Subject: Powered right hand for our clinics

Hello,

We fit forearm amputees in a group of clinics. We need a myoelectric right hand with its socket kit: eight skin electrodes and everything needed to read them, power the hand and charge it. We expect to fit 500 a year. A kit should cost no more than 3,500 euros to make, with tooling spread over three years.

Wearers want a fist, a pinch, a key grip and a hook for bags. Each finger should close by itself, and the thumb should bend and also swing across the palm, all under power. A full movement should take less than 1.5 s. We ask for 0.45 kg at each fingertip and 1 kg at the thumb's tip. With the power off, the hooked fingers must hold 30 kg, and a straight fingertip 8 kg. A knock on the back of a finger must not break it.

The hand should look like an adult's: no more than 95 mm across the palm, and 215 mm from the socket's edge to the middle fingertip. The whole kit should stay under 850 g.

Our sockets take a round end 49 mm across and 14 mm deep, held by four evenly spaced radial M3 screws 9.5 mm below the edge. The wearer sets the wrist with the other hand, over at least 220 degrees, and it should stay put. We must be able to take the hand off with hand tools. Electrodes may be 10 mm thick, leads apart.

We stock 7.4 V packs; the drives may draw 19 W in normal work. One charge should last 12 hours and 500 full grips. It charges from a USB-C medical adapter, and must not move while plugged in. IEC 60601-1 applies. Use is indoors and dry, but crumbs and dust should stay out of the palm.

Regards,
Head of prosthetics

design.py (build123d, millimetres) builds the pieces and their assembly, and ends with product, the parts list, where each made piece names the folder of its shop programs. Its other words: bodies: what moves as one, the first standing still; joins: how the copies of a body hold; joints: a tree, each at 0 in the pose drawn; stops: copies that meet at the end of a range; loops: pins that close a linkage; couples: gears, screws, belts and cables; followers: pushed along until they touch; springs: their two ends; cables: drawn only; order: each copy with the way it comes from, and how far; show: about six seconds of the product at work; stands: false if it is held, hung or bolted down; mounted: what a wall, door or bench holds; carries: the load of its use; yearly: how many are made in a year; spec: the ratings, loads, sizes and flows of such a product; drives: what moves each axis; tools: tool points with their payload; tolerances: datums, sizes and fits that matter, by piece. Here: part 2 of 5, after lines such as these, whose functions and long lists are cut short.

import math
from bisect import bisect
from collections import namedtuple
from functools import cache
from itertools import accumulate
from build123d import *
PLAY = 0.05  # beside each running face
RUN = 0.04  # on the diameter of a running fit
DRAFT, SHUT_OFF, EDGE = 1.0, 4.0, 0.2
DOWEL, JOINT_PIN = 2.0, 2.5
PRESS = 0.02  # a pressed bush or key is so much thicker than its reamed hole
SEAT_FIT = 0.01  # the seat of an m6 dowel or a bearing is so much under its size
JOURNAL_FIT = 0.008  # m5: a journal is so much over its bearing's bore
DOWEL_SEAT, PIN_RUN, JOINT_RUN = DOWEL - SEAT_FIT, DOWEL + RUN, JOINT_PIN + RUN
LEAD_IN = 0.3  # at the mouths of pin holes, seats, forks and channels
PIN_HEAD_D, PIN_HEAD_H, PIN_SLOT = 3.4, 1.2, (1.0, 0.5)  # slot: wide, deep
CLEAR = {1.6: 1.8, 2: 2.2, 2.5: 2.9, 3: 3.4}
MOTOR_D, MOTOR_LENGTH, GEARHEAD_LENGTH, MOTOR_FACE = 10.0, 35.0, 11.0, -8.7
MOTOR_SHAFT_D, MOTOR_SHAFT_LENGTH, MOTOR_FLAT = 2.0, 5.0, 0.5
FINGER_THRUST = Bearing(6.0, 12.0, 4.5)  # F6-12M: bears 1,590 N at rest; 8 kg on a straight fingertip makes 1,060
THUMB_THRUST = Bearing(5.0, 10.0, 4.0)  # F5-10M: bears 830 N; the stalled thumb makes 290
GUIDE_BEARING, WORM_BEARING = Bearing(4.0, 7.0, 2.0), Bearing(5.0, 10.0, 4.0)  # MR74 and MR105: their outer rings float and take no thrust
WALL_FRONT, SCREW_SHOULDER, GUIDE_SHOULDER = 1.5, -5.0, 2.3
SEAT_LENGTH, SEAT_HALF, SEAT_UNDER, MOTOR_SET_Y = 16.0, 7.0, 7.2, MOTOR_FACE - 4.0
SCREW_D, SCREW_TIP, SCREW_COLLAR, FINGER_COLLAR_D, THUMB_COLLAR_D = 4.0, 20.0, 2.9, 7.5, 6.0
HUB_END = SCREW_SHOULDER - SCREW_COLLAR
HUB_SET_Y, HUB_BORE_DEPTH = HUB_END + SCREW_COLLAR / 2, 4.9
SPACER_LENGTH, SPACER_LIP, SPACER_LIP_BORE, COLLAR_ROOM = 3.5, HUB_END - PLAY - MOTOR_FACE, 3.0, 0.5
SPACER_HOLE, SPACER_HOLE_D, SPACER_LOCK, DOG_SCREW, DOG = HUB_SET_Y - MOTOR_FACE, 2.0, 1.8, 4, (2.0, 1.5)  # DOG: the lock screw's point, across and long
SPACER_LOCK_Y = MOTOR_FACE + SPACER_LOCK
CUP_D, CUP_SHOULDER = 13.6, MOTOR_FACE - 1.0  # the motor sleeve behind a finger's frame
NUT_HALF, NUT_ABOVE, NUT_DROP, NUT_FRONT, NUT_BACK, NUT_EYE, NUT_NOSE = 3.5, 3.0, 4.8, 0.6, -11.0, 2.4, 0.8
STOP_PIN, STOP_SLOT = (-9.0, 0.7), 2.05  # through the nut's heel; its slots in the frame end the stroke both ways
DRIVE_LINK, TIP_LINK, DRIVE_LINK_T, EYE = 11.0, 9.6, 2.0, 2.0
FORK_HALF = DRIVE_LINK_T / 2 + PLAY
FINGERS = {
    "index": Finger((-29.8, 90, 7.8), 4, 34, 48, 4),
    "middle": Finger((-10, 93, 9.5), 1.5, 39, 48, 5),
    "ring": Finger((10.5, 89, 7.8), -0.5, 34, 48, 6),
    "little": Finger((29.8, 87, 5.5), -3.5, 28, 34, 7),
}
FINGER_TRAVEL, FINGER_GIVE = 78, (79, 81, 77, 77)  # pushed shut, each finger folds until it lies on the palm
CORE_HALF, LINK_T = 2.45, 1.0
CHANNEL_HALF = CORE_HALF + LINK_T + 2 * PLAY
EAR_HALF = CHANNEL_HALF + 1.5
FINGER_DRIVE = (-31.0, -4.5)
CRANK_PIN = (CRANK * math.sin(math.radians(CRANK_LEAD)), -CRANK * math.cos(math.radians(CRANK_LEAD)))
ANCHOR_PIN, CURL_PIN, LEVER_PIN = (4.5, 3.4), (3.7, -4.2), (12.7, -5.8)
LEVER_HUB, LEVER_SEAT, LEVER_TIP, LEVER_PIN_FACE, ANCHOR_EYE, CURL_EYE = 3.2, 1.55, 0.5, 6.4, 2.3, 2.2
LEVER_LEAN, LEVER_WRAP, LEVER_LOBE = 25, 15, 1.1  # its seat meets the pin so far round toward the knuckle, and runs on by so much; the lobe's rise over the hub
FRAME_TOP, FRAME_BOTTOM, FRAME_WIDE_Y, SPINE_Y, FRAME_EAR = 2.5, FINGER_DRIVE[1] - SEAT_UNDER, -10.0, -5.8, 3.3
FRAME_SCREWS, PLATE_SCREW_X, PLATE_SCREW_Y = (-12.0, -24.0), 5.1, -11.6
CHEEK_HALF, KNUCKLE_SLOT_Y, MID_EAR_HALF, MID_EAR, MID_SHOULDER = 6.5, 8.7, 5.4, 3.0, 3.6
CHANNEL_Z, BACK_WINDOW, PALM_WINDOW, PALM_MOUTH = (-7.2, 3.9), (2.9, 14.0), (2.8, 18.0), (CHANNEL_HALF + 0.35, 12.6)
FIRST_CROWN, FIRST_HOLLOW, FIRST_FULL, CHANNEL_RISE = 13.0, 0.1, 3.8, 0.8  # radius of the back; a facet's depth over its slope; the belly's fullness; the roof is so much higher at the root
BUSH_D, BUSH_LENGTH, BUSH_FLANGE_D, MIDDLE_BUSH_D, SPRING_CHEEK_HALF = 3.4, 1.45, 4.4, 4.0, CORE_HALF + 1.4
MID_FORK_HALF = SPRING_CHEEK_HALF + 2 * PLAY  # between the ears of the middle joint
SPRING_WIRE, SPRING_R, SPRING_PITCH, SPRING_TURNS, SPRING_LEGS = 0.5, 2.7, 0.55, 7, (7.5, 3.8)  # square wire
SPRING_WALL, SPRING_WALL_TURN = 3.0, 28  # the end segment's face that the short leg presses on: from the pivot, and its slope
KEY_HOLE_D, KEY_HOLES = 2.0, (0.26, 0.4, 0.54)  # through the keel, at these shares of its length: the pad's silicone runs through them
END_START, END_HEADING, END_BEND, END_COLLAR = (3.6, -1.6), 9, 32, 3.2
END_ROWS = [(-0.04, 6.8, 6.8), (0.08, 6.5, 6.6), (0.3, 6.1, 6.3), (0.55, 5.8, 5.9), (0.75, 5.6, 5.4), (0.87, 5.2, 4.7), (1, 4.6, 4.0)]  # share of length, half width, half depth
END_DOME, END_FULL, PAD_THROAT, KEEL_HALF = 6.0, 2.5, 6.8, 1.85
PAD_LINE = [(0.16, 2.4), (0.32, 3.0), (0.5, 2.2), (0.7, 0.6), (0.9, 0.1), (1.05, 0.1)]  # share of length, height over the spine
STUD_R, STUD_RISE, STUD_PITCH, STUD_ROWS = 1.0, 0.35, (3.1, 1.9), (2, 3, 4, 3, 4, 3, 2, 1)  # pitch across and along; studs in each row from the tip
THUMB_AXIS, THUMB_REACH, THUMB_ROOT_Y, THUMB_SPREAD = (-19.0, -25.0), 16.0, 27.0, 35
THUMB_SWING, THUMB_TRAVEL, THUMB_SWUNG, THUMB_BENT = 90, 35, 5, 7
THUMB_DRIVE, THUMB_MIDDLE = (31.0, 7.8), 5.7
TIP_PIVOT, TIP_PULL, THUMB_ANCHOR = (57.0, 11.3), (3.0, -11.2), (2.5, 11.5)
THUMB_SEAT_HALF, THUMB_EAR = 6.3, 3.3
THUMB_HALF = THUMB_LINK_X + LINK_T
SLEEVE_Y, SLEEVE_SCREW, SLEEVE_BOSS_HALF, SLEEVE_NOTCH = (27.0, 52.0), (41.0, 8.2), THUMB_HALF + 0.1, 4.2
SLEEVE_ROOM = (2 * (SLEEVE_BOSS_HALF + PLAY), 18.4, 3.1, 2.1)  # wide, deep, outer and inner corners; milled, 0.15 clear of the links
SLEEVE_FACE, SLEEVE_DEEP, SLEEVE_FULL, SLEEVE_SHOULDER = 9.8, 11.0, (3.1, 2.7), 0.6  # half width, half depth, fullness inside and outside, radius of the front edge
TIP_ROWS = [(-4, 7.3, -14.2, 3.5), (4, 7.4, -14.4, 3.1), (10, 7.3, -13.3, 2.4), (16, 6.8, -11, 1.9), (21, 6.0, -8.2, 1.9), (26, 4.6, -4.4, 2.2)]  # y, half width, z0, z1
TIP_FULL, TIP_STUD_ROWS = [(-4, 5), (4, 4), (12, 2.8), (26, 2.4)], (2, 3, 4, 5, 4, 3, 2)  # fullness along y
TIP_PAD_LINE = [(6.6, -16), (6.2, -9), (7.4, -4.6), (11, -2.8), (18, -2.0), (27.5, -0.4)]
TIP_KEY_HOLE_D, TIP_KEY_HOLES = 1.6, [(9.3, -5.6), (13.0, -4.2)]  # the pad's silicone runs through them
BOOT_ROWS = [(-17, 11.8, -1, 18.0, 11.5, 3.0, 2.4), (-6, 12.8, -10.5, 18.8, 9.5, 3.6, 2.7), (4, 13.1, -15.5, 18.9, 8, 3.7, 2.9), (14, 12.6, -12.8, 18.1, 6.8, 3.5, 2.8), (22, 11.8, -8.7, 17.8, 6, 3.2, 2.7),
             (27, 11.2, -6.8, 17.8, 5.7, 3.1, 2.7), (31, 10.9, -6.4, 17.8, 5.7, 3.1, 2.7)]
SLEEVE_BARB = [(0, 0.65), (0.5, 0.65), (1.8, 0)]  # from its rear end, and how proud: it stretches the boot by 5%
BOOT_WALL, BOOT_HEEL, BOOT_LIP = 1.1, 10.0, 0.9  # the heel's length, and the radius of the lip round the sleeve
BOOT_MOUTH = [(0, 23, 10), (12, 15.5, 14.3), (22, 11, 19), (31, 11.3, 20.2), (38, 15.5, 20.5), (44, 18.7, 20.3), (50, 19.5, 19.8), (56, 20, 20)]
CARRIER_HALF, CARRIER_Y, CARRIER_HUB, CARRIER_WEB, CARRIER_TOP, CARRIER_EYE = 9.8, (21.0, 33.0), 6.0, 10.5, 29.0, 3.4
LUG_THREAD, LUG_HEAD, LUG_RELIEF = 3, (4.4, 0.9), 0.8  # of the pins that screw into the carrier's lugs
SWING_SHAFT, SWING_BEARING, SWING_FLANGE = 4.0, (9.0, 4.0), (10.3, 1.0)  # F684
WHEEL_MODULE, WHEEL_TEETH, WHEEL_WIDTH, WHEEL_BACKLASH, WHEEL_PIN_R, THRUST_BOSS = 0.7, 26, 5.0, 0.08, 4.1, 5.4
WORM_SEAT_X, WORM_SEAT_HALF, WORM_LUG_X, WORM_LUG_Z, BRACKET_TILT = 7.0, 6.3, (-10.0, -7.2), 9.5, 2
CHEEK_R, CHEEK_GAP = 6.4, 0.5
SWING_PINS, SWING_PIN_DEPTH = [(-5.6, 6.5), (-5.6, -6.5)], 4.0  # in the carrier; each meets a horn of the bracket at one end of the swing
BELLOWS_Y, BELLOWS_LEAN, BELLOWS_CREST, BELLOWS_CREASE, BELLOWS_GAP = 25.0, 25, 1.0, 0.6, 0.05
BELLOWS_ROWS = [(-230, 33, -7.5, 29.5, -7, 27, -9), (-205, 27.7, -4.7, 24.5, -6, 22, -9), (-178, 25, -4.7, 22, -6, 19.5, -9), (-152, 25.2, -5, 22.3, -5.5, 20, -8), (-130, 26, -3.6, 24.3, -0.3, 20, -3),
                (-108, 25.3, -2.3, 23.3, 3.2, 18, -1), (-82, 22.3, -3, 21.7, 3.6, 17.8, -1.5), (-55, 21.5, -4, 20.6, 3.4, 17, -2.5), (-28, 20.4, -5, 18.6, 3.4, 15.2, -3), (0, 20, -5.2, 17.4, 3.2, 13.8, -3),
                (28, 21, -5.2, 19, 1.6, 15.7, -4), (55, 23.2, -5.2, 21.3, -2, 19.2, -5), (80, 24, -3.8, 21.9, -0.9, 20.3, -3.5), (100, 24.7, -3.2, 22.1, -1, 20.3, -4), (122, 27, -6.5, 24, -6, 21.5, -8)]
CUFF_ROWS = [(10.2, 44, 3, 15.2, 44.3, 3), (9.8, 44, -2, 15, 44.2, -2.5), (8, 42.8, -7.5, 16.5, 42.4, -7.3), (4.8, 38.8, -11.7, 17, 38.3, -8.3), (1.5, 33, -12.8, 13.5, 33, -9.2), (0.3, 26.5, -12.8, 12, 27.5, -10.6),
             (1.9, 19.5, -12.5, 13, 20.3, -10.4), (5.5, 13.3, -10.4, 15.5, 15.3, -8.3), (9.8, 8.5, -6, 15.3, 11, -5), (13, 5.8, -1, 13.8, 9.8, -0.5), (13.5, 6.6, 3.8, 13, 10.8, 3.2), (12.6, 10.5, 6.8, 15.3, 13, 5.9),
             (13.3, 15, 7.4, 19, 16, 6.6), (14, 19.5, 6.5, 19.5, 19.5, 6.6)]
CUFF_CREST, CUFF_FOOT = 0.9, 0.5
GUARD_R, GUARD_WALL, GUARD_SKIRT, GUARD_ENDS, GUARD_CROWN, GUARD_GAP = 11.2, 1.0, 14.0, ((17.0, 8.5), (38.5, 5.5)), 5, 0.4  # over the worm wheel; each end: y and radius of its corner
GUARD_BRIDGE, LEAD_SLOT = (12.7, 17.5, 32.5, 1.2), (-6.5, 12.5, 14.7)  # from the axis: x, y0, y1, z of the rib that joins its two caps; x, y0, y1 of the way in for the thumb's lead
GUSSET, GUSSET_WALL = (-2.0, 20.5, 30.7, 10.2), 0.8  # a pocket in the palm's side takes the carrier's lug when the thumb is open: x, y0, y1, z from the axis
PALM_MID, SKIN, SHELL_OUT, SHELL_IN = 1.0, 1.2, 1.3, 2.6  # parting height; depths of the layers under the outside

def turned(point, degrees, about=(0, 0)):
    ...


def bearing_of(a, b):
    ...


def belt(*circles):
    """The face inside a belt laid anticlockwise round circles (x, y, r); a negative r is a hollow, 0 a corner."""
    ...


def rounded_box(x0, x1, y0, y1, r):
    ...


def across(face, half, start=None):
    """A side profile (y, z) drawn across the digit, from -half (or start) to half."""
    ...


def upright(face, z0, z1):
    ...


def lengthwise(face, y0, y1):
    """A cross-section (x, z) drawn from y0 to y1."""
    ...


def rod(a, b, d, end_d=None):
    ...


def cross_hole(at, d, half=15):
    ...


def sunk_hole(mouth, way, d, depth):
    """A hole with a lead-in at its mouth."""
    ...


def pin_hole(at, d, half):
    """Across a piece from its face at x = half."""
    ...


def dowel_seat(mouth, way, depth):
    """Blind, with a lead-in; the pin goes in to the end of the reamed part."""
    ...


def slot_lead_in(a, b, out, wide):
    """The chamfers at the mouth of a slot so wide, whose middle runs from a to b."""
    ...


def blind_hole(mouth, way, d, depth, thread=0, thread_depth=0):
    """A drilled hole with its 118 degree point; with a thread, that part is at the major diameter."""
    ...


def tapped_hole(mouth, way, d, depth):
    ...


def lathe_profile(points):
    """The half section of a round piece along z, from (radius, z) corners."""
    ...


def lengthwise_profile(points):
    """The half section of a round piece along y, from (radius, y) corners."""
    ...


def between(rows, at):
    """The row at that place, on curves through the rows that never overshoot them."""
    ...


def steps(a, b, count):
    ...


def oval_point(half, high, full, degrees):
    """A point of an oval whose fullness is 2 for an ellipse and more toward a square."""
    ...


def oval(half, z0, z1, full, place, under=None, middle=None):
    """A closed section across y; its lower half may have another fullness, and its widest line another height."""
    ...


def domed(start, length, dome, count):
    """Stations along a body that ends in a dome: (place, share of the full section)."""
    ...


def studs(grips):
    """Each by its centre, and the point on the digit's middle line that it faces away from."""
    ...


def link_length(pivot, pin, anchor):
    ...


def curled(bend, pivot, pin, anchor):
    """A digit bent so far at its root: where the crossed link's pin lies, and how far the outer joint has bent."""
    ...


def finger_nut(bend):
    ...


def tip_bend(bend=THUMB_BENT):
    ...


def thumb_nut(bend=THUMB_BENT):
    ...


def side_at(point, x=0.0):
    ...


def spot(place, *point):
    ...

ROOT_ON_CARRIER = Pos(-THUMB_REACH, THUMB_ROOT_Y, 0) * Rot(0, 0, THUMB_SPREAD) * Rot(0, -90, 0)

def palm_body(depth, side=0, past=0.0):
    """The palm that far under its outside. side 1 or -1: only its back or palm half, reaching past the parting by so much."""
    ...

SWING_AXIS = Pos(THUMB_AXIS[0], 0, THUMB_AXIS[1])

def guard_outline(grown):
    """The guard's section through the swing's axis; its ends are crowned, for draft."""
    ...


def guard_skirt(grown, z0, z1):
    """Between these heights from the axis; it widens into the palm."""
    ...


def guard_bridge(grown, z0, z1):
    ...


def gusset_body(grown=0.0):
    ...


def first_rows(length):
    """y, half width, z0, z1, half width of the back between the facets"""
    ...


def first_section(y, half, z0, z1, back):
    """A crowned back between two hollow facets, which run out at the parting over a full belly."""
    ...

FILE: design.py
@cache
def first_outside(length, stock=0.0):
    """The first segment before its channel is cored; stock is left where the ears are milled."""
    shoulder = length - MID_SHOULDER
    with BuildPart() as first:
        add(Solid.make_loft([first_section(*between(first_rows(length), y)) for y in steps(-6, length - 3, 18)]))
        side = belt((0, 0, 3.8), (10.5, -11, 0), (length - 15, -11, 0), (shoulder, -2.2, 0), (shoulder, 8, 0), (4.5, 8, 0))
        add(across(side, 10), mode=Mode.INTERSECT)
        add(across(belt((length, 0, MID_EAR), (shoulder - 3.4, 0, MID_EAR)), MID_EAR_HALF))
        for hand in (1, -1):  # flats under the knuckle pin's head and screw
            x = sorted((hand * (CHEEK_HALF + stock), hand * 15))
            add(upright(rounded_box(*x, -10, 4.2, 2.1), -12, 12), mode=Mode.SUBTRACT)
        add(upright(rounded_box(-EAR_HALF - PLAY + stock, EAR_HALF + PLAY - stock, -10, KNUCKLE_SLOT_Y - stock, 2.1), -12, 12), mode=Mode.SUBTRACT)
        add(upright(rounded_box(-MID_FORK_HALF, MID_FORK_HALF, shoulder - 0.8, length + 9, 1.6), -12, 12), mode=Mode.SUBTRACT)
        if stock:
            ear = belt((length, 0, MID_EAR), (shoulder, MID_EAR, 0), (shoulder, -MID_EAR, 0))
            add([across(ear, MID_EAR_HALF + stock, MID_FORK_HALF - stock), across(ear, stock - MID_FORK_HALF, -MID_EAR_HALF - stock)])
        add(upright(rounded_box(-BACK_WINDOW[0], BACK_WINDOW[0], 0, BACK_WINDOW[1], 0.6), 0, 12), mode=Mode.SUBTRACT)  # passes the lever when the finger is pushed shut
        add(upright(rounded_box(-PALM_MOUTH[0], PALM_MOUTH[0], 0, PALM_MOUTH[1], 0.6), -12, CHANNEL_Z[0] + 1.2), mode=Mode.SUBTRACT)  # passes the nut when the finger is pushed shut
        add(upright(rounded_box(-PALM_WINDOW[0], PALM_WINDOW[0], 0, PALM_WINDOW[1] - (39 - length) / 2.5, 1.5), -12, -1), mode=Mode.SUBTRACT)
        y, z = turned(CURL_PIN, -curled(FINGER_TRAVEL, (length, 0), CURL_PIN, ANCHOR_PIN)[1] - 4, (length, 0))
        add(across(belt((y, z, PIN_HEAD_D / 2 + 0.3), (y, z - 6, PIN_HEAD_D / 2 + 0.4)), 10), mode=Mode.SUBTRACT)  # room for the curl pin's heads
    return first.part


def first_channel(length):
    rows = [(-20, CHANNEL_RISE), (KNUCKLE_SLOT_Y + 1, CHANNEL_RISE), (length - 12, 0), (length - MID_SHOULDER, 0)]
    return Solid.make_loft([(Plane.XZ.offset(-y) * rounded_box(-CHANNEL_HALF, CHANNEL_HALF, CHANNEL_Z[0], CHANNEL_Z[1] + rise, 0.5)).outer_wire() for y, rise in rows], ruled=True)


def make_first_segment(length):
    with BuildPart() as first:
        add(first_outside(length))
        add(first_channel(length), mode=Mode.SUBTRACT)
        add([pin_hole((0, 0), JOINT_RUN, CHEEK_HALF), pin_hole((length, 0), JOINT_PIN, MID_EAR_HALF), pin_hole(LEVER_PIN, JOINT_PIN - SEAT_FIT, LEVER_PIN_FACE)], mode=Mode.SUBTRACT)
    return first.part


def make_long_first_segment():
    return make_first_segment(FINGERS["middle"].first)


def make_medium_first_segment():
    return make_first_segment(FINGERS["index"].first)


def make_short_first_segment():
    return make_first_segment(FINGERS["little"].first)


def spine(length, s):
    """The place on the end segment's bent middle line, s from its start."""
    heading = lambda t: END_HEADING + END_BEND * min(max((t / length - 0.3) / 0.52, 0), 1)
    point = END_START
    for k in range(40):
        point = turned((s / 40, 0), -heading(s * (k + 0.5) / 40), point)
    return side_at(point) * Rot(-heading(s), 0, 0)


def by_spine(length, s, z):
    p = spot(spine(length, s), 0, 0, z)
    return p.Y, p.Z


@cache
def end_body(length):
    sections = []
    for s, share in domed(-1.8, length, END_DOME, 12):
        _, half, deep = between(END_ROWS, s / length)
        sections.append(oval(half * share, -deep * share, deep * share, END_FULL, spine(length, s)))
    return Solid.make_loft(sections)


def nail_zone(length):
    """What of the end segment is bare metal: its back, from the collar to the tip."""
    line = [by_spine(length, share * length, z) for share, z in PAD_LINE]
    start = by_spine(length, END_COLLAR, PAD_LINE[0][1] - 0.3)
    corners = [line[-1], (length + 15, line[-1][1]), (length + 15, 12), by_spine(length, END_COLLAR, 12), start]
    return across(Face(Wire([Edge.make_spline([start, *line]), *(Edge.make_line(a, b) for a, b in zip(corners, corners[1:]))])), 10)


def end_core(length, stock=0.0):
    """The tongue with both pivots, the cheeks beside the spring, and the keel that the pad is moulded round."""
    root = (*by_spine(length, 7, 2.8), 2)
    tongue = belt((0, 0, MID_EAR), (*CURL_PIN, CURL_EYE), (*by_spine(length, 7, -0.6), 2), root)
    cheek = belt((0, 0, MID_EAR), (*CURL_PIN, -CURL_EYE - 0.3), root)
    lower = [by_spine(length, s, -2.2) for s in steps(5, 0.72 * length, 5)]
    upper = [by_spine(length, s, 3.8) for s in steps(0.72 * length, 5, 5)]
    keel = Face(Wire([Edge.make_spline(lower), Edge.make_line(lower[-1], upper[0]), Edge.make_spline(upper), Edge.make_line(upper[-1], lower[0])]))
    milled = [across(face & rounded_box(-9, PAD_THROAT, -9, 9, 0.1), half + stock) for face, half in ((tongue, CORE_HALF), (cheek, SPRING_CHEEK_HALF)) if stock]
    return [across(tongue, CORE_HALF), across(cheek, SPRING_CHEEK_HALF), across(keel, KEEL_HALF), *milled]


@cache
def end_casting(length, stock=0.0):
    with BuildPart() as end:
        add(end_body(length))
        add(nail_zone(length), mode=Mode.INTERSECT)
        add(end_core(length, stock))
    return end.part


def key_holes(length):
    return [by_spine(length, share * length, -0.1) for share in KEY_HOLES]


def end_cuts(length):
    """The spring's pocket, and the holes that key the pad."""
    pocket = across(rounded_box(-6, SPRING_WALL, -9, 9, 0.1), CORE_HALF).rotate(Axis.X, -SPRING_WALL_TURN)
    return [pocket, *(cross_hole(at, KEY_HOLE_D, 3) for at in key_holes(length))]


def make_end_segment(length):
    with BuildPart() as end:
        add(end_casting(length))
        add(end_cuts(length), mode=Mode.SUBTRACT)
        add([pin_hole((0, 0), MIDDLE_BUSH_D, SPRING_CHEEK_HALF), pin_hole(CURL_PIN, JOINT_PIN, CORE_HALF)], mode=Mode.SUBTRACT)
    return end.part


def make_long_end_segment():
    return make_end_segment(FINGERS["index"].end)


def make_short_end_segment():
    return make_end_segment(FINGERS["little"].end)


def pad_mouth():
    """Room at the pad's root for the links and for the finger to close."""
    scoop = Face(Wire.make_polygon([(-9, 12), (END_START[0] + 0.9, 12), (END_START[0], -1.8), (15.5, -12), (-9, -12)]))
    return [across(scoop, 10), lengthwise(rounded_box(-CHANNEL_HALF - 0.8, CHANNEL_HALF + 0.8, -12, -0.6, 1.2), 0, PAD_THROAT)]


@cache
def pad_outside(length):
    grips = []
    for row, count in enumerate(STUD_ROWS):
        s = length - 2.2 - STUD_PITCH[1] * row
        share = math.sqrt(1 - max(1 - (length - s) / END_DOME, 0) ** 2)
        _, half, deep = (size * share - STUD_R + STUD_RISE for size in between(END_ROWS, s / length))
        for k in range(count):
            x, z = oval_point(half, deep, END_FULL, -90 + math.degrees(STUD_PITCH[0] / END_ROWS[3][1]) * (k - (count - 1) / 2))
            grips.append((spot(spine(length, s), x, 0, z), spine(length, min(s, length - END_DOME)).position))
    with BuildPart() as pad:
        add(end_body(length))
        add(pad_mouth(), mode=Mode.SUBTRACT)
        add(studs(grips))
    return pad.part


def keyed_core(length):
    with BuildPart() as core:
        add(end_core(length))
        add(end_cuts(length), mode=Mode.SUBTRACT)
    return core.part


def make_finger_pad(length):
    with BuildPart() as pad:
        add(pad_outside(length))
        add(nail_zone(length), mode=Mode.SUBTRACT)
        add(keyed_core(length), mode=Mode.SUBTRACT)
    return pad.part


def make_long_finger_pad():
    return make_finger_pad(FINGERS["index"].end)


def make_short_finger_pad():
    return make_finger_pad(FINGERS["little"].end)


# Thumb: sleeve, tip, boot and bellows


def sleeve_outside():
    """Its rim is notched where the tip's pin comes to when the thumb is bent."""
    shoulder = [turned((0, SLEEVE_SHOULDER), -a, (SLEEVE_Y[1] - SLEEVE_SHOULDER, -SLEEVE_SHOULDER)) for a in (0, 30, 60)]
    rows = [*((SLEEVE_Y[0] + y, more) for y, more in SLEEVE_BARB), *shoulder]
    with BuildPart() as sleeve:
        add(Solid.make_loft([oval(SLEEVE_FACE + more, THUMB_MIDDLE - SLEEVE_DEEP - more, THUMB_MIDDLE + SLEEVE_DEEP + more, SLEEVE_FULL[1], Pos(0, y, 0), SLEEVE_FULL[0]) for y, more in rows], ruled=True))
        add(cross_hole(turned(TIP_PULL, -tip_bend(THUMB_TRAVEL), TIP_PIVOT), SLEEVE_NOTCH), mode=Mode.SUBTRACT)
    return sleeve.part


def sleeve_room(stock=0.0):
    (x, z), (outer, inner) = (size / 2 - stock for size in SLEEVE_ROOM[:2]), SLEEVE_ROOM[2:]
    bore = belt((x - inner, inner - z, inner), (x - outer, z - outer, outer), (outer - x, z - outer, outer), (inner - x, inner - z, inner))
    return lengthwise(Pos(0, THUMB_MIDDLE) * bore, SLEEVE_Y[0] - 15, SLEEVE_Y[1] + 1)


SUNK_HEAD = (3.0, 0.7)  # countersunk M1.6 head: across, deep


def make_thumb_sleeve():
    with BuildPart() as sleeve:
        add(sleeve_outside())
        add(sleeve_room(), mode=Mode.SUBTRACT)
        add(cross_hole(SLEEVE_SCREW, CLEAR[1.6]), mode=Mode.SUBTRACT)
        for hand in (1, -1):
            add(rod((hand * (SLEEVE_FACE - 1.5), *SLEEVE_SCREW), (hand * (SLEEVE_FACE + 0.5), *SLEEVE_SCREW), 0.2, 4.2), mode=Mode.SUBTRACT)
    return sleeve.part


TIP_LENGTH, TIP_DOME = TIP_ROWS[-1][0], 4.0


@cache
def tip_body():
    sections = []
    for y, share in domed(TIP_ROWS[0][0], TIP_LENGTH, TIP_DOME, 9):
        _, half, z0, z1 = between(TIP_ROWS, y)
        middle = z0 + 0.72 * (z1 - z0)
        sections.append(oval(half * share, middle + (z0 - middle) * share, middle + (z1 - middle) * share, between(TIP_FULL, y)[1], Pos(0, y, 0)))
    return Solid.make_loft(sections)


def tip_pad_zone():
    corners = [TIP_PAD_LINE[-1], (TIP_PAD_LINE[-1][0], TIP_PAD_LINE[0][1]), TIP_PAD_LINE[0]]
    return across(Face(Wire([Edge.make_spline(TIP_PAD_LINE), *(Edge.make_line(a, b) for a, b in zip(corners, corners[1:]))])), 10)


def tip_keel():
    return across(belt((5, -7.5, 1.5), (18, -3, 1.5), (5, -1.5, 1.5)), KEEL_HALF)


def tip_key_holes():
    return [cross_hole(at, TIP_KEY_HOLE_D, 3) for at in TIP_KEY_HOLES]


@cache
def tip_casting(stock=0.0):
    with BuildPart() as tip:
        add(tip_body())
        add(across(belt((0, 0, THUMB_EAR - 0.2), (*TIP_PULL, 2.7), (9, -17, 0), (30, -17, 0), (30, 6, 0), (8, 6, 0)), 10), mode=Mode.INTERSECT)
        add(tip_pad_zone(), mode=Mode.SUBTRACT)
        add(tip_keel())
        ear_seat = belt((0, 0, THUMB_EAR + 0.4), (-8, 6, 3), (-8, -5.5, 3))
        link_seat = belt((*TIP_PULL, 3.1), (-6, -6, 3), (-6, -15, 3))
        for face, half in ((ear_seat, CORE_HALF + stock), (link_seat, THUMB_SEAT_HALF + stock)):
            add([across(face, 10, half), across(face, -half, -10)], mode=Mode.SUBTRACT)
    return tip.part


TIP_SLOT = (TIP_PULL[0] + EYE + 0.5, -6.0)  # the drive link's fork reaches to this y, below this z


def make_thumb_tip():
    with BuildPart() as tip:
        add(tip_casting())
        add(lengthwise(rounded_box(-FORK_HALF, FORK_HALF, -20, TIP_SLOT[1], 1.0), -9, TIP_SLOT[0]), mode=Mode.SUBTRACT)
        add([pin_hole((0, 0), BUSH_D, CORE_HALF), pin_hole(TIP_PULL, JOINT_PIN, THUMB_SEAT_HALF), *tip_key_holes()], mode=Mode.SUBTRACT)
    return tip.part


@cache
def thumb_pad_outside():
    grips = []
    for row, count in enumerate(TIP_STUD_ROWS):
        y = TIP_LENGTH - TIP_DOME - 0.3 - STUD_PITCH[1] * row
        _, half, z0, z1 = between(TIP_ROWS, y)
        for k in range(count):
            x, z = oval_point(half - STUD_R + STUD_RISE, (z1 - z0) / 2 - STUD_R + STUD_RISE, between(TIP_FULL, y)[1], -90 + math.degrees(STUD_PITCH[0] / TIP_ROWS[1][1]) * (k - (count - 1) / 2))
            grips.append(((x, y, (z0 + z1) / 2 + z), (0, y - 1, (z0 + z1) / 2)))
    with BuildPart() as pad:
        add(tip_body())
        add(studs(grips))
    return pad.part


def make_thumb_pad():
    with BuildPart() as pad:
        add(thumb_pad_outside())
        add(tip_pad_zone(), mode=Mode.INTERSECT)
        add(tip_keel() - tip_key_holes(), mode=Mode.SUBTRACT)
    return pad.part


@cache
def boot_body(depth=0.0):
    """The boot that far under its outside; its heel is round."""
    heel, start, sections = BOOT_HEEL - depth, BOOT_ROWS[0][0] + depth, []
    stations = [(start + heel * (1 - math.sin(math.radians(a))), math.cos(math.radians(a))) for a in (80, 66, 50, 34, 17)]
    for y, share in stations + [(y, 1) for y in steps(start + heel, BOOT_ROWS[-1][0] + depth, 12)]:
        _, half, z0, z1, middle, under, over = between(BOOT_ROWS, y)
        sections.append(oval((half - depth) * share, middle + (z0 + depth - middle) * share, middle + (z1 - depth - middle) * share, over, Pos(0, y, 0), under, middle))
    return Solid.make_loft(sections)


def boot_mouth():
    """All that lies on the palm's side of the boot's edge."""
    sides = []
    for k, z in ((1, -15), (2, 15)):
        edge = [(-row[k], row[0], z) for row in BOOT_MOUTH]
        rear = [edge[-1], (20, edge[-1][1], z), (20, edge[0][1], z), edge[0]]
        sides.append(Wire([Edge.make_spline(edge, parameters=[row[0] for row in BOOT_MOUTH]), *(Edge.make_line(a, b) for a, b in zip(rear, rear[1:]))]))
    return Solid.make_loft(sides, ruled=True).moved(ROOT_ON_CARRIER.inverse())


@cache
def boot_outside():
    with BuildPart() as boot:
        add(boot_body())
        fillet(boot.faces().sort_by(Axis.Y)[-1].edges(), BOOT_LIP)
        add(boot_mouth(), mode=Mode.SUBTRACT)
    return boot.part


def make_thumb_boot():
    with BuildPart() as boot:
        add(boot_outside())
        add(boot_body(BOOT_WALL), mode=Mode.SUBTRACT)
    return boot.part


BELLOWS_AXIS = SWING_AXIS * Pos(0, BELLOWS_Y, 0) * Rot(0, BELLOWS_LEAN, 0)


@cache
def bellows_body():
    """Two folds round the thumb's root, rooted in the palm. The outer one runs on as a rim along the palm's side."""
    sections = []
    for angle in steps(BELLOWS_ROWS[0][0], BELLOWS_ROWS[-1][0], 30):
        _, *sizes = between(BELLOWS_ROWS, angle)
        outer, inner, edge = sizes[:2], sizes[2:4], sizes[4:]
        share = min(math.dist(outer, inner) / 5, 1)  # the folds get finer where they crowd
        crease = turned((math.dist(outer, inner) / 2, BELLOWS_CREASE * share**2), bearing_of(outer, inner), outer)
        folds = belt((edge[0] - 2, -17, 0), (outer[0] - 3, -17, 0), (*outer, BELLOWS_CREST * share), (*crease, -BELLOWS_CREASE * share), (*inner, BELLOWS_CREST * share), (edge[0] + 0.6, edge[1], 0.6))
        sections.append((Plane((0, 0, 0), x_dir=turned((1, 0), angle), z_dir=turned((0, 1), angle)) * folds).outer_wire().moved(BELLOWS_AXIS))
    return Solid.make_loft(sections)


def make_thumb_bellows():
    with BuildPart() as bellows:
        add(bellows_body())
        add(palm_body(-BELLOWS_GAP), mode=Mode.SUBTRACT)
    return bellows.part


def cuff_fold():
    """The third fold: a leaf from its crest into the boot's mouth."""
    rows, sections = [(k, *row) for k, row in enumerate(CUFF_ROWS)], []
    ends = lambda k: [Vector(-out, y, back) for out, y, back in (between(rows, k)[1:4], between(rows, k)[4:])]
    for k in steps(0, len(rows) - 1, 3 * len(rows) - 3):
        (crest, foot), ahead = ends(k), sum(ends(k + 0.1), Vector()) - sum(ends(k - 0.1), Vector())
        at = Plane(crest, x_dir=foot - crest, z_dir=(foot - crest).cross(ahead).cross(foot - crest))
        sections.append((at * belt((0, 0, CUFF_CREST), ((foot - crest).length, 0, CUFF_FOOT))).outer_wire())
    return Solid.make_loft(sections)


def cuff_collar():
    """It is bonded round the carrier's hub and fills the guard's slot; a web joins it to the fold."""
    web = belt((-10, -10.6, 0), (-4, -12, 0), (-3, -8, 0), (-10, -8, 0))
    with BuildPart() as collar:
        add([rod((0, CARRIER_Y[0], 0), (0, CARRIER_TOP, 0), 2 * GUARD_R), lengthwise(web, CARRIER_Y[0] + 1, CARRIER_TOP - 1)])
        add(lengthwise(carrier_section(BELLOWS_GAP), 0, 40), mode=Mode.SUBTRACT)
    return collar.part


def make_thumb_cuff():
    with BuildPart() as cuff:
        add([cuff_fold(), cuff_collar()])
    return cuff.part


def guard_body(depth=0.0):
    with BuildPart() as body:
        revolve(guard_outline(-depth).split(Plane.YZ).moved(SWING_AXIS), Axis(SWING_AXIS.position, (0, 1, 0)), 180)
        add(guard_skirt(-depth, 0, GUARD_SKIRT + depth))
    return body.part


def guard_slots():
    """For the carrier, and for the thumb's lead; their sides lean for draft."""
    top = GUARD_SKIRT + 1
    lean = top * math.tan(math.radians(DRAFT))
    slots = [(GUARD_R + GUARD_GAP, CARRIER_Y[0] - GUARD_GAP, CARRIER_TOP + GUARD_GAP), LEAD_SLOT]
    return [across(belt((y0 - lean, -top, 0), (y1 + lean, -top, 0), (y1 - lean, top, 0), (y0 + lean, top, 0)), x, -20).moved(SWING_AXIS) for x, y0, y1 in slots]


@cache
def guard_outside():
    with BuildPart() as guard:
        add([guard_body(), guard_bridge(0, GUARD_BRIDGE[3], 6)])
        add(palm_body(SHELL_IN), mode=Mode.SUBTRACT)
        add(guard_slots(), mode=Mode.SUBTRACT)
    return guard.part


def make_wheel_guard():
    with BuildPart() as guard:
        add(guard_outside())
        add(guard_body(GUARD_WALL), mode=Mode.SUBTRACT)
    return guard.part


@cache
def gusset_outside():
    with BuildPart() as gusset:
        add(gusset_body(GUSSET_WALL))
        add(palm_body(0), mode=Mode.INTERSECT)
        add([guard_skirt(2 * PLAY, 0, 13) - palm_body(SHELL_IN + PLAY), rod((0, 0, 0), (0, 40, 0), 2 * (GUARD_R + GUARD_GAP)).moved(SWING_AXIS)], mode=Mode.SUBTRACT)
    return gusset.part


def make_bellows_gusset():
    with BuildPart() as gusset:
        add(gusset_outside())
        add(gusset_body(), mode=Mode.SUBTRACT)
    return gusset.part


# The screw drive


def make_gearmotor_case():
    r, back = MOTOR_D / 2, MOTOR_FACE - MOTOR_LENGTH
    gears = MOTOR_FACE - GEARHEAD_LENGTH
    with BuildPart() as case:
        revolve(lengthwise_profile([(1.02, MOTOR_FACE), (r - 0.3, MOTOR_FACE), (r, MOTOR_FACE - 0.3), (r, gears), (r - 0.3, gears), (r - 0.3, gears - 0.5), (r, gears - 0.5),
                                    (r, back + 4), (r - 0.3, back + 4), (r - 0.3, back), (0, back), (0, MOTOR_FACE - 4.05), (1.02, MOTOR_FACE - 4.05)]), Axis.Y)
    return case.part


def make_gearmotor_shaft():
    with BuildPart() as shaft:
        add(rod((0, MOTOR_FACE - 4, 0), (0, MOTOR_FACE + MOTOR_SHAFT_LENGTH, 0), MOTOR_SHAFT_D))
        with Locations((0, MOTOR_FACE + 0.5, MOTOR_FLAT)):
            Box(4, 8, 2, align=(Align.CENTER, Align.MIN, Align.MIN), mode=Mode.SUBTRACT)
    return shaft.part


def make_ring(bore, outside, length, edge=0.0):
    with BuildPart() as ring:
        with BuildSketch():
            Circle(outside / 2)
            Circle(bore / 2, mode=Mode.SUBTRACT)
        extrude(amount=length)
        if edge:
            chamfer([e for e in ring.edges().filter_by(GeomType.CIRCLE) if e.radius > outside / 2 - 0.01], edge)
    return ring.part


def make_bearing_ring(bearing, outer):
    """Each of the two rings, drawn with its half of the balls' room."""
    middle = (bearing.bore + bearing.outside) / 2
    return make_ring(middle - 0.1 * bearing.bore, bearing.outside, bearing.width, 0.15) if outer else make_ring(bearing.bore, middle - 0.18 * bearing.bore, bearing.width)


def make_thrust_washer(bearing, housing):
    """The housing washer, or the shaft washer with its balls and cage; z = 0 is the shaft washer's back."""
    thick = round(0.3 * bearing.width, 1)
    bore, outside, z0, z1 = (bearing.bore + 0.2, bearing.outside, bearing.width - thick, bearing.width) if housing else (bearing.bore, bearing.outside - 0.2, 0, bearing.width - thick)
    with BuildPart() as washer:
        revolve(lathe_profile([(bore / 2, z0), (outside / 2, z0), (outside / 2, z1), (bore / 2, z1)]), Axis.Z)
    return washer.part


def collar_room(collar_d):
    return [((collar_d + COLLAR_ROOM) / 2, SPACER_LENGTH), ((collar_d + COLLAR_ROOM) / 2, SPACER_LIP), (SPACER_LIP_BORE / 2, SPACER_LIP)]


def make_bearing_spacer():
    """Its lip is the plain bearing for backward thrust, which a dog point passes to the frame; the shaft's set screw goes in through the other hole."""
    with BuildPart() as spacer:
        add(make_ring(SPACER_LIP_BORE, MOTOR_D - RUN, SPACER_LENGTH, EDGE))
        revolve(lathe_profile([(0, SPACER_LENGTH), *collar_room(THUMB_COLLAR_D)[:-1], (0, SPACER_LIP)]), Axis.Z, mode=Mode.SUBTRACT)
        add([rod((0, 0, SPACER_HOLE), (0, -MOTOR_D, SPACER_HOLE), SPACER_HOLE_D), rod((0, 0, SPACER_LOCK), (0, MOTOR_D, SPACER_LOCK), DOG[0] + PLAY)], mode=Mode.SUBTRACT)
    return spacer.part


CUP_END, CUP_STEP, SPIGOT_D = -SEAT_LENGTH - MOTOR_FACE, CUP_SHOULDER - MOTOR_FACE, FINGER_THRUST.outside - RUN
CUP_OUTLINE = [(SPIGOT_D / 2 - LEAD_IN, SPACER_LENGTH), (SPIGOT_D / 2, SPACER_LENGTH - LEAD_IN), (SPIGOT_D / 2, CUP_STEP), (CUP_D / 2, CUP_STEP), (CUP_D / 2, CUP_END)]
CUP_INSIDE = [(MOTOR_D / 2 + LEAD_IN, CUP_END), (MOTOR_D / 2, CUP_END + LEAD_IN), (MOTOR_D / 2, 0), (SPACER_LIP_BORE / 2, 0)]


def make_motor_sleeve():
    """Shuts a finger's thrust bearing in and holds its gearmotor; z = 0 is the gearhead's face."""
    with BuildPart() as sleeve:
        revolve(lathe_profile([*CUP_OUTLINE, *CUP_INSIDE, *collar_room(FINGER_COLLAR_D)[::-1]]), Axis.Z)
        add([rod((0, 0, SPACER_HOLE), (0, -CUP_D, SPACER_HOLE), SPACER_HOLE_D), *(rod((0, 2, z), (0, CUP_D, z), 2) for z in (SPACER_LOCK, MOTOR_SET_Y - MOTOR_FACE))], mode=Mode.SUBTRACT)
    return sleeve.part

def hub_holes():
    """The gearmotor's shaft goes in here; a set screw bears on its flat."""
    return [blind_hole((0, HUB_END, 0), (0, 1, 0), MOTOR_SHAFT_D, HUB_BORE_DEPTH), rod((0, HUB_SET_Y, 0), (0, HUB_SET_Y, 5), 1.6)]


GUIDE_Y, SCREW_THREAD_END = WALL_FRONT - GUIDE_BEARING.width, WALL_FRONT + 0.1


def screw_outline(thrust, collar_d):
    """Thread and the guide bearing's seat, the thrust bearing's journal, and the collar."""
    seat, r = (GUIDE_BEARING.bore + JOURNAL_FIT) / 2, (thrust.bore + JOURNAL_FIT) / 2
    return [(SCREW_D / 2 - 0.5, SCREW_TIP), (SCREW_D / 2, SCREW_TIP - 0.5), (SCREW_D / 2, SCREW_THREAD_END), (seat, WALL_FRONT), (seat, GUIDE_Y), (GUIDE_SHOULDER, GUIDE_Y),
            (r, GUIDE_Y + GUIDE_SHOULDER - r), (r, SCREW_SHOULDER), (collar_d / 2, SCREW_SHOULDER), (collar_d / 2, HUB_END)]


def make_drive_screw(thrust, collar_d):
    with BuildPart() as screw:
        revolve(lengthwise_profile([(0, SCREW_TIP), *screw_outline(thrust, collar_d), (0, HUB_END)]), Axis.Y)
        add(hub_holes(), mode=Mode.SUBTRACT)
    return screw.part


def make_lead_screw():
    return make_drive_screw(FINGER_THRUST, FINGER_COLLAR_D)


def make_thumb_lead_screw():
    return make_drive_screw(THUMB_THRUST, THUMB_COLLAR_D)


NUT_MOUTH_D, NUT_FORK_MOUTH = SCREW_D + 0.2, [(0, NUT_EYE, -NUT_EYE), (0, NUT_EYE, NUT_EYE)]


def make_drive_nut():
    """Origin on its pin; the thread lies NUT_DROP nearer the back. Its rounded nose and the stop pin, 9 apart, take the link's tilt."""
    top, heel, nose = NUT_DROP + NUT_ABOVE, STOP_PIN[0] - NUT_BACK, NUT_FRONT - NUT_NOSE
    with BuildPart() as nut:
        add(across(belt((0, 0, NUT_EYE), (NUT_FRONT + 1.6, NUT_EYE + 1.2, -1.6), (nose, top - NUT_NOSE, NUT_NOSE), (NUT_BACK, top, 0), (*STOP_PIN, heel)), NUT_HALF))
        with Locations((0, -NUT_EYE, 0)):
            Box(2 * FORK_HALF, 10, 20, align=(Align.CENTER, Align.MIN, Align.CENTER), mode=Mode.SUBTRACT)
        add([slot_lead_in(*NUT_FORK_MOUTH, (0, 1, 0), 2 * FORK_HALF), pin_hole((0, 0), DOWEL_SEAT, NUT_HALF), pin_hole(STOP_PIN, DOWEL_SEAT, NUT_HALF)], mode=Mode.SUBTRACT)
        add([sunk_hole((0, NUT_BACK, NUT_DROP), (0, 1, 0), SCREW_D, 10), rod((0, 5, NUT_DROP), (0, -NUT_EYE, NUT_DROP), NUT_MOUTH_D)], mode=Mode.SUBTRACT)
    return nut.part


def make_link(outline, thickness, holes):
    with BuildPart() as link:
        extrude(outline, thickness, dir=(0, 0, 1))
        for x, d in holes:
            with Locations((x, 0)):
                Hole(d / 2)
    return link.part


def waisted(length, far_eye):
    return belt((0, 0, EYE), (length / 2, -9.4, -8), (length, 0, far_eye), (length / 2, 9.4, -8))


def make_drive_link():
    return make_link(waisted(DRIVE_LINK, EYE), DRIVE_LINK_T, [(0, PIN_RUN), (DRIVE_LINK, PIN_RUN)])


def make_tip_link():
    return make_link(waisted(TIP_LINK, EYE + 0.3), DRIVE_LINK_T, [(0, PIN_RUN), (TIP_LINK, JOINT_RUN)])


def make_curl_link(first):
    """It bows round the end segment's cheek."""
    length = link_length((first, 0), CURL_PIN, ANCHOR_PIN)
    outline = belt((0, 0, EYE), (5, -9.4, -8), (length - 4.5, -1.5, EYE), (length, 0, CURL_EYE), (length - 4.5, 3.1, -3.2), (5, 9, -8))
    return make_link(outline, LINK_T, [(0, PIN_RUN), (length, JOINT_RUN)])


def make_long_curl_link():
    return make_curl_link(FINGERS["middle"].first)


def make_medium_curl_link():
    return make_curl_link(FINGERS["index"].first)


def make_short_curl_link():
    return make_curl_link(FINGERS["little"].first)


def make_thumb_link():
    length = link_length(TIP_PIVOT, TIP_PULL, THUMB_ANCHOR)
    return make_link(belt((0, 0, EYE), (8, -9.6, -8), (length - 7, -9.6, -8), (length, 0, 2.5), (length - 7, 9.6, -8), (8, 9.6, -8)), LINK_T, [(0, PIN_RUN), (length, JOINT_RUN)])


def drive_seat(drive, thrust, mouth, lead_in=LEAD_IN):
    """The bore for the thrust bearing and what lies behind it, from its mouth; the guide bearing sits in its end wall."""
    r, guide, wall = thrust.outside / 2, GUIDE_BEARING.outside / 2, SCREW_SHOULDER + thrust.width
    outline = [(0, WALL_FRONT + 0.5), (guide, WALL_FRONT + 0.5), (guide, wall + LEAD_IN), (guide + LEAD_IN, wall), (r, wall), (r, mouth + LEAD_IN), (r + lead_in, mouth), (0, mouth)]
    return Solid.revolve(lengthwise_profile(outline), 360, Axis.Y).moved(side_at(drive))


CORNER_D = 3.0


def channel_corners(drive):
    """Reliefs, so that the nut's square heel runs right up to the wall."""
    inset = round(CORNER_D / 2 * math.cos(math.radians(45)), 1)
    return [(hand * (CHANNEL_HALF - inset), drive[0] + WALL_FRONT + inset, drive[1] - SEAT_UNDER) for hand in (1, -1)]


def channel_mouth(drive, end):
    return [(0, y, drive[1] - SEAT_UNDER) for y in (drive[0] + WALL_FRONT + CHANNEL_HALF + 1, end)]


def nut_channel(drive, spine_end):
    y, z = drive[0] + WALL_FRONT, drive[1]
    roof = z + NUT_ABOVE + PLAY
    return [upright(rounded_box(-CHANNEL_HALF, CHANNEL_HALF, y, y + 60, 1.6), z - 7.5, roof), upright(rounded_box(-CHANNEL_HALF, CHANNEL_HALF, spine_end, y + 60, 1.6), z - 7.5, z + 15),
            *(rod(at, (*at[:2], roof), CORNER_D) for at in channel_corners(drive))]


def stop_ends(*nuts):
    """Where the stop pin stands with the nut at these places."""
    return [(y + STOP_PIN[0], z + STOP_PIN[1]) for y, z in nuts]


def stop_slot(ends):
    return across(belt(*((*at, STOP_SLOT / 2) for at in ends)), 9)


SEAT_THREADS = [(SPACER_LOCK_Y, 3), (MOTOR_SET_Y, 2)]


def seat_threads(drive):
    """For the spacer's lock screw and the gearhead's set screw, from below."""
    y, z = drive
    return [rod((0, y + at, z), (0, y + at, z - SEAT_UNDER - 1), d) for at, d in SEAT_THREADS]


FINGER_STOPS, THUMB_STOPS = stop_ends(finger_nut(0), finger_nut(FINGER_TRAVEL)), stop_ends(thumb_nut(0), thumb_nut(THUMB_TRAVEL))
FRAME_BACK, SLEEVE_LOCK_Y = FINGER_DRIVE[0] + CUP_SHOULDER, FINGER_DRIVE[0] + SPACER_LOCK_Y


def make_finger_frame():
    z = FINGER_DRIVE[1]
    side = belt((FRAME_BACK, FRAME_BOTTOM, 0), (-10.2, FRAME_BOTTOM + 1.4, 1.4), (-3.5, -9, -4.5), (0, 0, FRAME_EAR), (*ANCHOR_PIN, ANCHOR_EYE), (-5.5, FRAME_TOP + 4, -4), (FRAME_BACK, FRAME_TOP, 0))
    with BuildPart() as frame:
        add(across(side, SEAT_HALF))
        ears = Face(Wire.make_polygon([(FRAME_WIDE_Y, -20), (20, -20), (20, 20), (FRAME_WIDE_Y, 20)]))
        add([across(ears, 9, EAR_HALF), across(ears, -EAR_HALF, -9)], mode=Mode.SUBTRACT)
        add(nut_channel(FINGER_DRIVE, SPINE_Y), mode=Mode.SUBTRACT)
        add(slot_lead_in(*channel_mouth(FINGER_DRIVE, SPINE_Y), (0, 0, -1), 2 * CHANNEL_HALF), mode=Mode.SUBTRACT)
        add(drive_seat(FINGER_DRIVE, FINGER_THRUST, CUP_SHOULDER), mode=Mode.SUBTRACT)
        add([cross_hole((0, 0), BUSH_D), pin_hole(ANCHOR_PIN, DOWEL_SEAT, EAR_HALF)], mode=Mode.SUBTRACT)
        add([rod((0, at, z), (0, at, 9), 2.5) for at in FRAME_SCREWS], mode=Mode.SUBTRACT)
        add([rod((0, SLEEVE_LOCK_Y, z), (0, SLEEVE_LOCK_Y, FRAME_BOTTOM), CLEAR[2]), stop_slot(FINGER_STOPS)], mode=Mode.SUBTRACT)
        add([tapped_hole((hand * PLATE_SCREW_X, PLATE_SCREW_Y, FRAME_BOTTOM), (0, 0, 1), 1.6, 5) for hand in (1, -1)], mode=Mode.SUBTRACT)
    return frame.part


LEVER_FORK = (CRANK_PIN[0] + EYE + 0.6, -5.8)  # the link's slot reaches to this y, below this z
LEVER_FORK_MOUTH = [(0, y, CRANK_PIN[1] - EYE) for y in (CRANK_PIN[0] - EYE, CRANK_PIN[0] + EYE)]


def make_drive_lever():
    """It turns free on the knuckle pin, and its arm only bears on the lever pin: a finger that is knocked from the back folds away from it.
    The arm ends inside the sweep of the first segment's roof. A lobe on the hub lies between the eyes of the curl links, and keeps them apart on their anchor pin."""
    out = bearing_of((0, 0), LEVER_PIN)
    touch = out + 90 + LEVER_LEAN
    seat = turned((JOINT_PIN / 2 - LEVER_SEAT, 0), touch, LEVER_PIN)
    tip, back = turned((LEVER_SEAT + LEVER_TIP + 0.05, 0), touch - LEVER_WRAP, seat), turned((-1.7, 2.6), out, seat)
    lobe = turned((LEVER_LOBE, 0), bearing_of((0, 0), ANCHOR_PIN) + FINGER_TRAVEL / 2)
    with BuildPart() as lever:
        add(across(belt((0, 0, LEVER_HUB), (*CRANK_PIN, EYE), (*seat, -LEVER_SEAT), (*tip, LEVER_TIP), (*back, 1.6), (*ANCHOR_PIN, -1.6), (*lobe, LEVER_HUB)), CORE_HALF))
        add(upright(rounded_box(-FORK_HALF, FORK_HALF, -9, LEVER_FORK[0] + 0.4, 1.0), -15, LEVER_FORK[1]), mode=Mode.SUBTRACT)
        add([slot_lead_in(*LEVER_FORK_MOUTH, (0, 0, -1), 2 * FORK_HALF), pin_hole((0, 0), JOINT_PIN, CORE_HALF), pin_hole(CRANK_PIN, DOWEL_SEAT, CORE_HALF)], mode=Mode.SUBTRACT)
    return lever.part


PIN_THREAD, PIN_SIZE = 4.6, JOINT_PIN - 0.01
KNUCKLE_PIN_LENGTH, MIDDLE_PIN_LENGTH, CURL_PIN_LENGTH, TIP_PIN_LENGTH = 2 * (CHEEK_HALF + PLAY), 2 * MID_EAR_HALF, 2 * CHANNEL_HALF, 2 * (THUMB_HALF + PLAY)


def pin_outline(length):
    r = PIN_HEAD_D / 2
    return [(PIN_SIZE / 2 - 0.15, -length), (PIN_SIZE / 2, -length + 0.3), (PIN_SIZE / 2, 0), (r, 0), (r, PIN_HEAD_H - 0.5), (r - 0.5, PIN_HEAD_H)]


def make_slotted_pin(outline):
    top = outline[-1][1]
    with BuildPart() as pin:
        revolve(lathe_profile([(0, outline[0][1]), *outline, (0, top)]), Axis.Z)
        with Locations((0, 0, top)):
            Box(8, PIN_SLOT[0], 2 * PIN_SLOT[1], mode=Mode.SUBTRACT)
    return pin.part


def make_joint_pin(length):
    """Headed, and tapped at its far end for the screw that keeps it."""
    with BuildPart() as pin:
        add(make_slotted_pin(pin_outline(length)))
        add(tapped_hole((0, 0, -length), (0, 0, 1), 1.6, PIN_THREAD), mode=Mode.SUBTRACT)
    return pin.part


def make_knuckle_pin():
    return make_joint_pin(KNUCKLE_PIN_LENGTH)


def make_middle_pin():
    return make_joint_pin(MIDDLE_PIN_LENGTH)


def make_curl_pin():
    return make_joint_pin(CURL_PIN_LENGTH)


def make_tip_pin():
    return make_joint_pin(TIP_PIN_LENGTH)


LUG_T = CARRIER_HALF - THUMB_HALF - PLAY
ROOT_PIN, ANCHOR_STUB = (PIN_SIZE, 2 * CARRIER_HALF), (DOWEL, LUG_T + LINK_T + 0.6)  # across, long


def lug_pin_outline(d, length):
    """A plain shank behind a thread, which screws into the carrier's lug until the head stops it."""
    (head, high), r = LUG_HEAD, LUG_THREAD / 2
    return [(d / 2 - 0.15, -length), (d / 2, -length + 0.3), (d / 2, -LUG_T), (r - 0.2, -LUG_T), (r, -LUG_T + 0.2), (r, -LUG_RELIEF), (r - 0.35, -LUG_RELIEF), (r - 0.35, 0), (head / 2, 0), (head / 2, high - 0.3), (head / 2 - 0.3, high)]


def make_thumb_root_pin():
    return make_slotted_pin(lug_pin_outline(*ROOT_PIN))


def make_thumb_anchor_pin():
    return make_slotted_pin(lug_pin_outline(*ANCHOR_STUB))


BUSH_FLANGE = LINK_T + PLAY
BUSH_OUTLINE = [((BUSH_D + PRESS) / 2 - 0.1, -BUSH_LENGTH), ((BUSH_D + PRESS) / 2, -BUSH_LENGTH + 0.3), ((BUSH_D + PRESS) / 2, 0), (BUSH_FLANGE_D / 2, 0), (BUSH_FLANGE_D / 2, BUSH_FLANGE)]


def make_joint_bush():
    """For the knuckles, the thumb's root and tip, and the worm's nose."""
    with BuildPart() as bush:
        revolve(lathe_profile([(JOINT_RUN / 2, -BUSH_LENGTH), *BUSH_OUTLINE, (JOINT_RUN / 2, BUSH_FLANGE)]), Axis.Z)
    return bush.part


MIDDLE_BUSH = (JOINT_RUN, MIDDLE_BUSH_D + PRESS, 2 * (MID_FORK_HALF - PLAY), 0.15)  # bore, outside, length, chamfer


def make_middle_bush():
    """It passes through both cheeks of the end segment and is the return spring's arbor."""
    return make_ring(*MIDDLE_BUSH)


SPRING_RISE = 7.6  # the long leg climbs to the roof of the first segment's channel
SPRING_WRAP = 360 * SPRING_TURNS + SPRING_RISE + 90 + SPRING_WALL_TURN + 3
SPRING_PRELOAD = 102  # degrees as it lies: 17 N mm at a straight finger's knuckle, against 11 of its weight; 700 to 1,300 MPa over the stroke


def spring_path():
    """About z: long leg, coil, short leg."""
    height = SPRING_PITCH * SPRING_WRAP / 360
    coil = Edge.make_helix(SPRING_PITCH, height, SPRING_R, (0, 0, -height / 2))
    first, last = coil.position_at(0), coil.position_at(1)
    legs = [Vector(-end.Y, end.X).normalized() * length for end, length in zip((first, last), SPRING_LEGS)]
    return [Edge.make_line(first - legs[0], first), coil, Edge.make_line(last, last + legs[1])]


def make_return_spring():
    long_leg, coil, short_leg = spring_path()
    section = lambda end: Plane(coil @ end, x_dir=Vector((coil @ end).X, (coil @ end).Y), z_dir=coil % end) * Face.make_rect(SPRING_WIRE, SPRING_WIRE)
    with BuildPart() as spring:
        sweep(section(0), coil, is_frenet=True)
        add([Solid.extrude(section(0), long_leg @ 0 - long_leg @ 1), Solid.extrude(section(1), short_leg @ 1 - short_leg @ 0)])
    return spring.part


SPRING_ON_JOINT = Rot(-SPRING_RISE, 0, 0) * Rot(0, -90, 0)


# The thumb's works


THUMB_SEAT_BACK, THUMB_SPINE_Y = THUMB_DRIVE[0] - SEAT_LENGTH, TIP_PIVOT[0] - 5.0
THUMB_ROOT_HUB, SLEEVE_BOSS, THUMB_CRADLE = 2.7, 2.2, 4.0


def make_thumb_frame():
    y, z = THUMB_DRIVE
    top, low, arm = z + THUMB_SEAT_HALF, z - SEAT_UNDER, THUMB_ROOT_HUB
    side = belt((0, 0, arm), (THUMB_SEAT_BACK - 5, 0, arm), (THUMB_SEAT_BACK + 1.5, low - 4, -4), (45, low + 2, 2), (51.5, 5.2, -3.1), (*TIP_PIVOT, THUMB_EAR), (THUMB_SEAT_BACK, top, 0), (THUMB_SEAT_BACK - 3.2, arm + 3.2, -3.1))
    with BuildPart() as frame:
        add(across(side, THUMB_SEAT_HALF))
        front = Face(Wire.make_polygon([(y + WALL_FRONT, -20), (70, -20), (70, 20), (y + WALL_FRONT, 20)]))
        add([across(front, 9, EAR_HALF), across(front, -EAR_HALF, -9)], mode=Mode.SUBTRACT)
        add([cross_hole(SLEEVE_SCREW, 2 * SLEEVE_BOSS, SLEEVE_BOSS_HALF), cross_hole(TIP_PIVOT, 2 * ANCHOR_EYE, KNUCKLE_PIN_LENGTH / 2)])
        add(nut_channel(THUMB_DRIVE, THUMB_SPINE_Y), mode=Mode.SUBTRACT)
        add(slot_lead_in(*channel_mouth(THUMB_DRIVE, THUMB_SPINE_Y), (0, 0, -1), 2 * CHANNEL_HALF), mode=Mode.SUBTRACT)
        add(drive_seat(THUMB_DRIVE, THUMB_THRUST, -SEAT_LENGTH - THUMB_CRADLE, 0), mode=Mode.SUBTRACT)  # the cradle behind the seat leads the bearings in
        add([pin_hole((0, 0), BUSH_D, THUMB_SEAT_HALF), pin_hole(TIP_PIVOT, JOINT_PIN, KNUCKLE_PIN_LENGTH / 2), cross_hole(SLEEVE_SCREW, 1.6)], mode=Mode.SUBTRACT)
        add([*seat_threads(THUMB_DRIVE), stop_slot(THUMB_STOPS)], mode=Mode.SUBTRACT)
    return frame.part


ROOT_PIN_AT = (-THUMB_REACH, THUMB_ROOT_Y)
ANCHOR_AT = tuple(spot(ROOT_ON_CARRIER, 0, *THUMB_ANCHOR))[:2]
WHEEL_PINS, WHEEL_PIN_DEPTH = [turned((0, side * WHEEL_PIN_R), BRACKET_TILT - THUMB_SWUNG) for side in (1, -1)], 5.0


def carrier_section(grown=0.0):
    half = CARRIER_HALF + grown
    return belt((0, 0, CARRIER_HUB + grown), (-CARRIER_WEB, half, 0), (-35, half + 1, 0), (-35, -half - 1, 0), (-CARRIER_WEB, -half, 0))


def make_thumb_carrier():
    (y0, y1), x = CARRIER_Y, ROOT_PIN_AT[0]
    side = belt((8, y0, 0), (8, CARRIER_TOP, 0), (x + 4.8, CARRIER_TOP + 2.1, -2.1), (*ROOT_PIN_AT, CARRIER_EYE), (*ANCHOR_AT, 3), (x, y0 - 6, -6))
    with BuildPart() as carrier:
        add(upright(side, -CARRIER_HALF, CARRIER_HALF))
        add(lengthwise(carrier_section(), 0, 40), mode=Mode.INTERSECT)
        add([rod((0, y0 + 1, 0), (0, y1, 0), 2 * CARRIER_HUB), rod((0, y0 - CHEEK_GAP + PLAY, 0), (0, y0 + 1, 0), THRUST_BOSS)])
        add(lengthwise(rounded_box(-40, -CARRIER_WEB, -THUMB_HALF - PLAY, THUMB_HALF + PLAY, 2.1), 0, 40), mode=Mode.SUBTRACT)
        add([sunk_hole((0, y1, 0), (0, -1, 0), SWING_SHAFT - SEAT_FIT, y1), rod((*ROOT_PIN_AT, 0), (*ROOT_PIN_AT, 12), JOINT_PIN)], mode=Mode.SUBTRACT)
        add([rod((*ROOT_PIN_AT, -12), (*ROOT_PIN_AT, 0), LUG_THREAD), rod((*ANCHOR_AT, -12), (*ANCHOR_AT, 12), LUG_THREAD)], mode=Mode.SUBTRACT)
        for pins, y, way, depth in ((WHEEL_PINS, y1, -1, WHEEL_PIN_DEPTH), (SWING_PINS, y0, 1, SWING_PIN_DEPTH)):
            add([cut for x, z in pins for cut in dowel_seat((x, y, z), (0, way, 0), depth)], mode=Mode.SUBTRACT)
    return carrier.part


LOWER_CHEEK = (CARRIER_Y[0] - CHEEK_GAP - SWING_BEARING[1], CARRIER_Y[0] - CHEEK_GAP)
UPPER_CHEEK = (CARRIER_Y[1] + WHEEL_WIDTH + CHEEK_GAP, CARRIER_Y[1] + WHEEL_WIDTH + CHEEK_GAP + SWING_BEARING[1])


def horn(pin, swing, side):
    """The hollow and the tip of the horn that this pin meets at that swing; side 1: the horn lies anticlockwise of it."""
    r, turn, face = math.hypot(*pin), bearing_of((0, 0), pin) + swing - BRACKET_TILT, DOWEL / 2 + PLAY
    return [(*turned((r, side * (face - 2.1)), turn), -2.1), (*turned((r + 0.1, side * (face + 0.9)), turn), 0.9)][::side]


WORM_BEARING_Y = SCREW_SHOULDER + WORM_BEARING.width
SWING_FLANGE_SEATS = [(LOWER_CHEEK[0], 1), (UPPER_CHEEK[1], -1)]  # each cheek's outer face, and the way into it
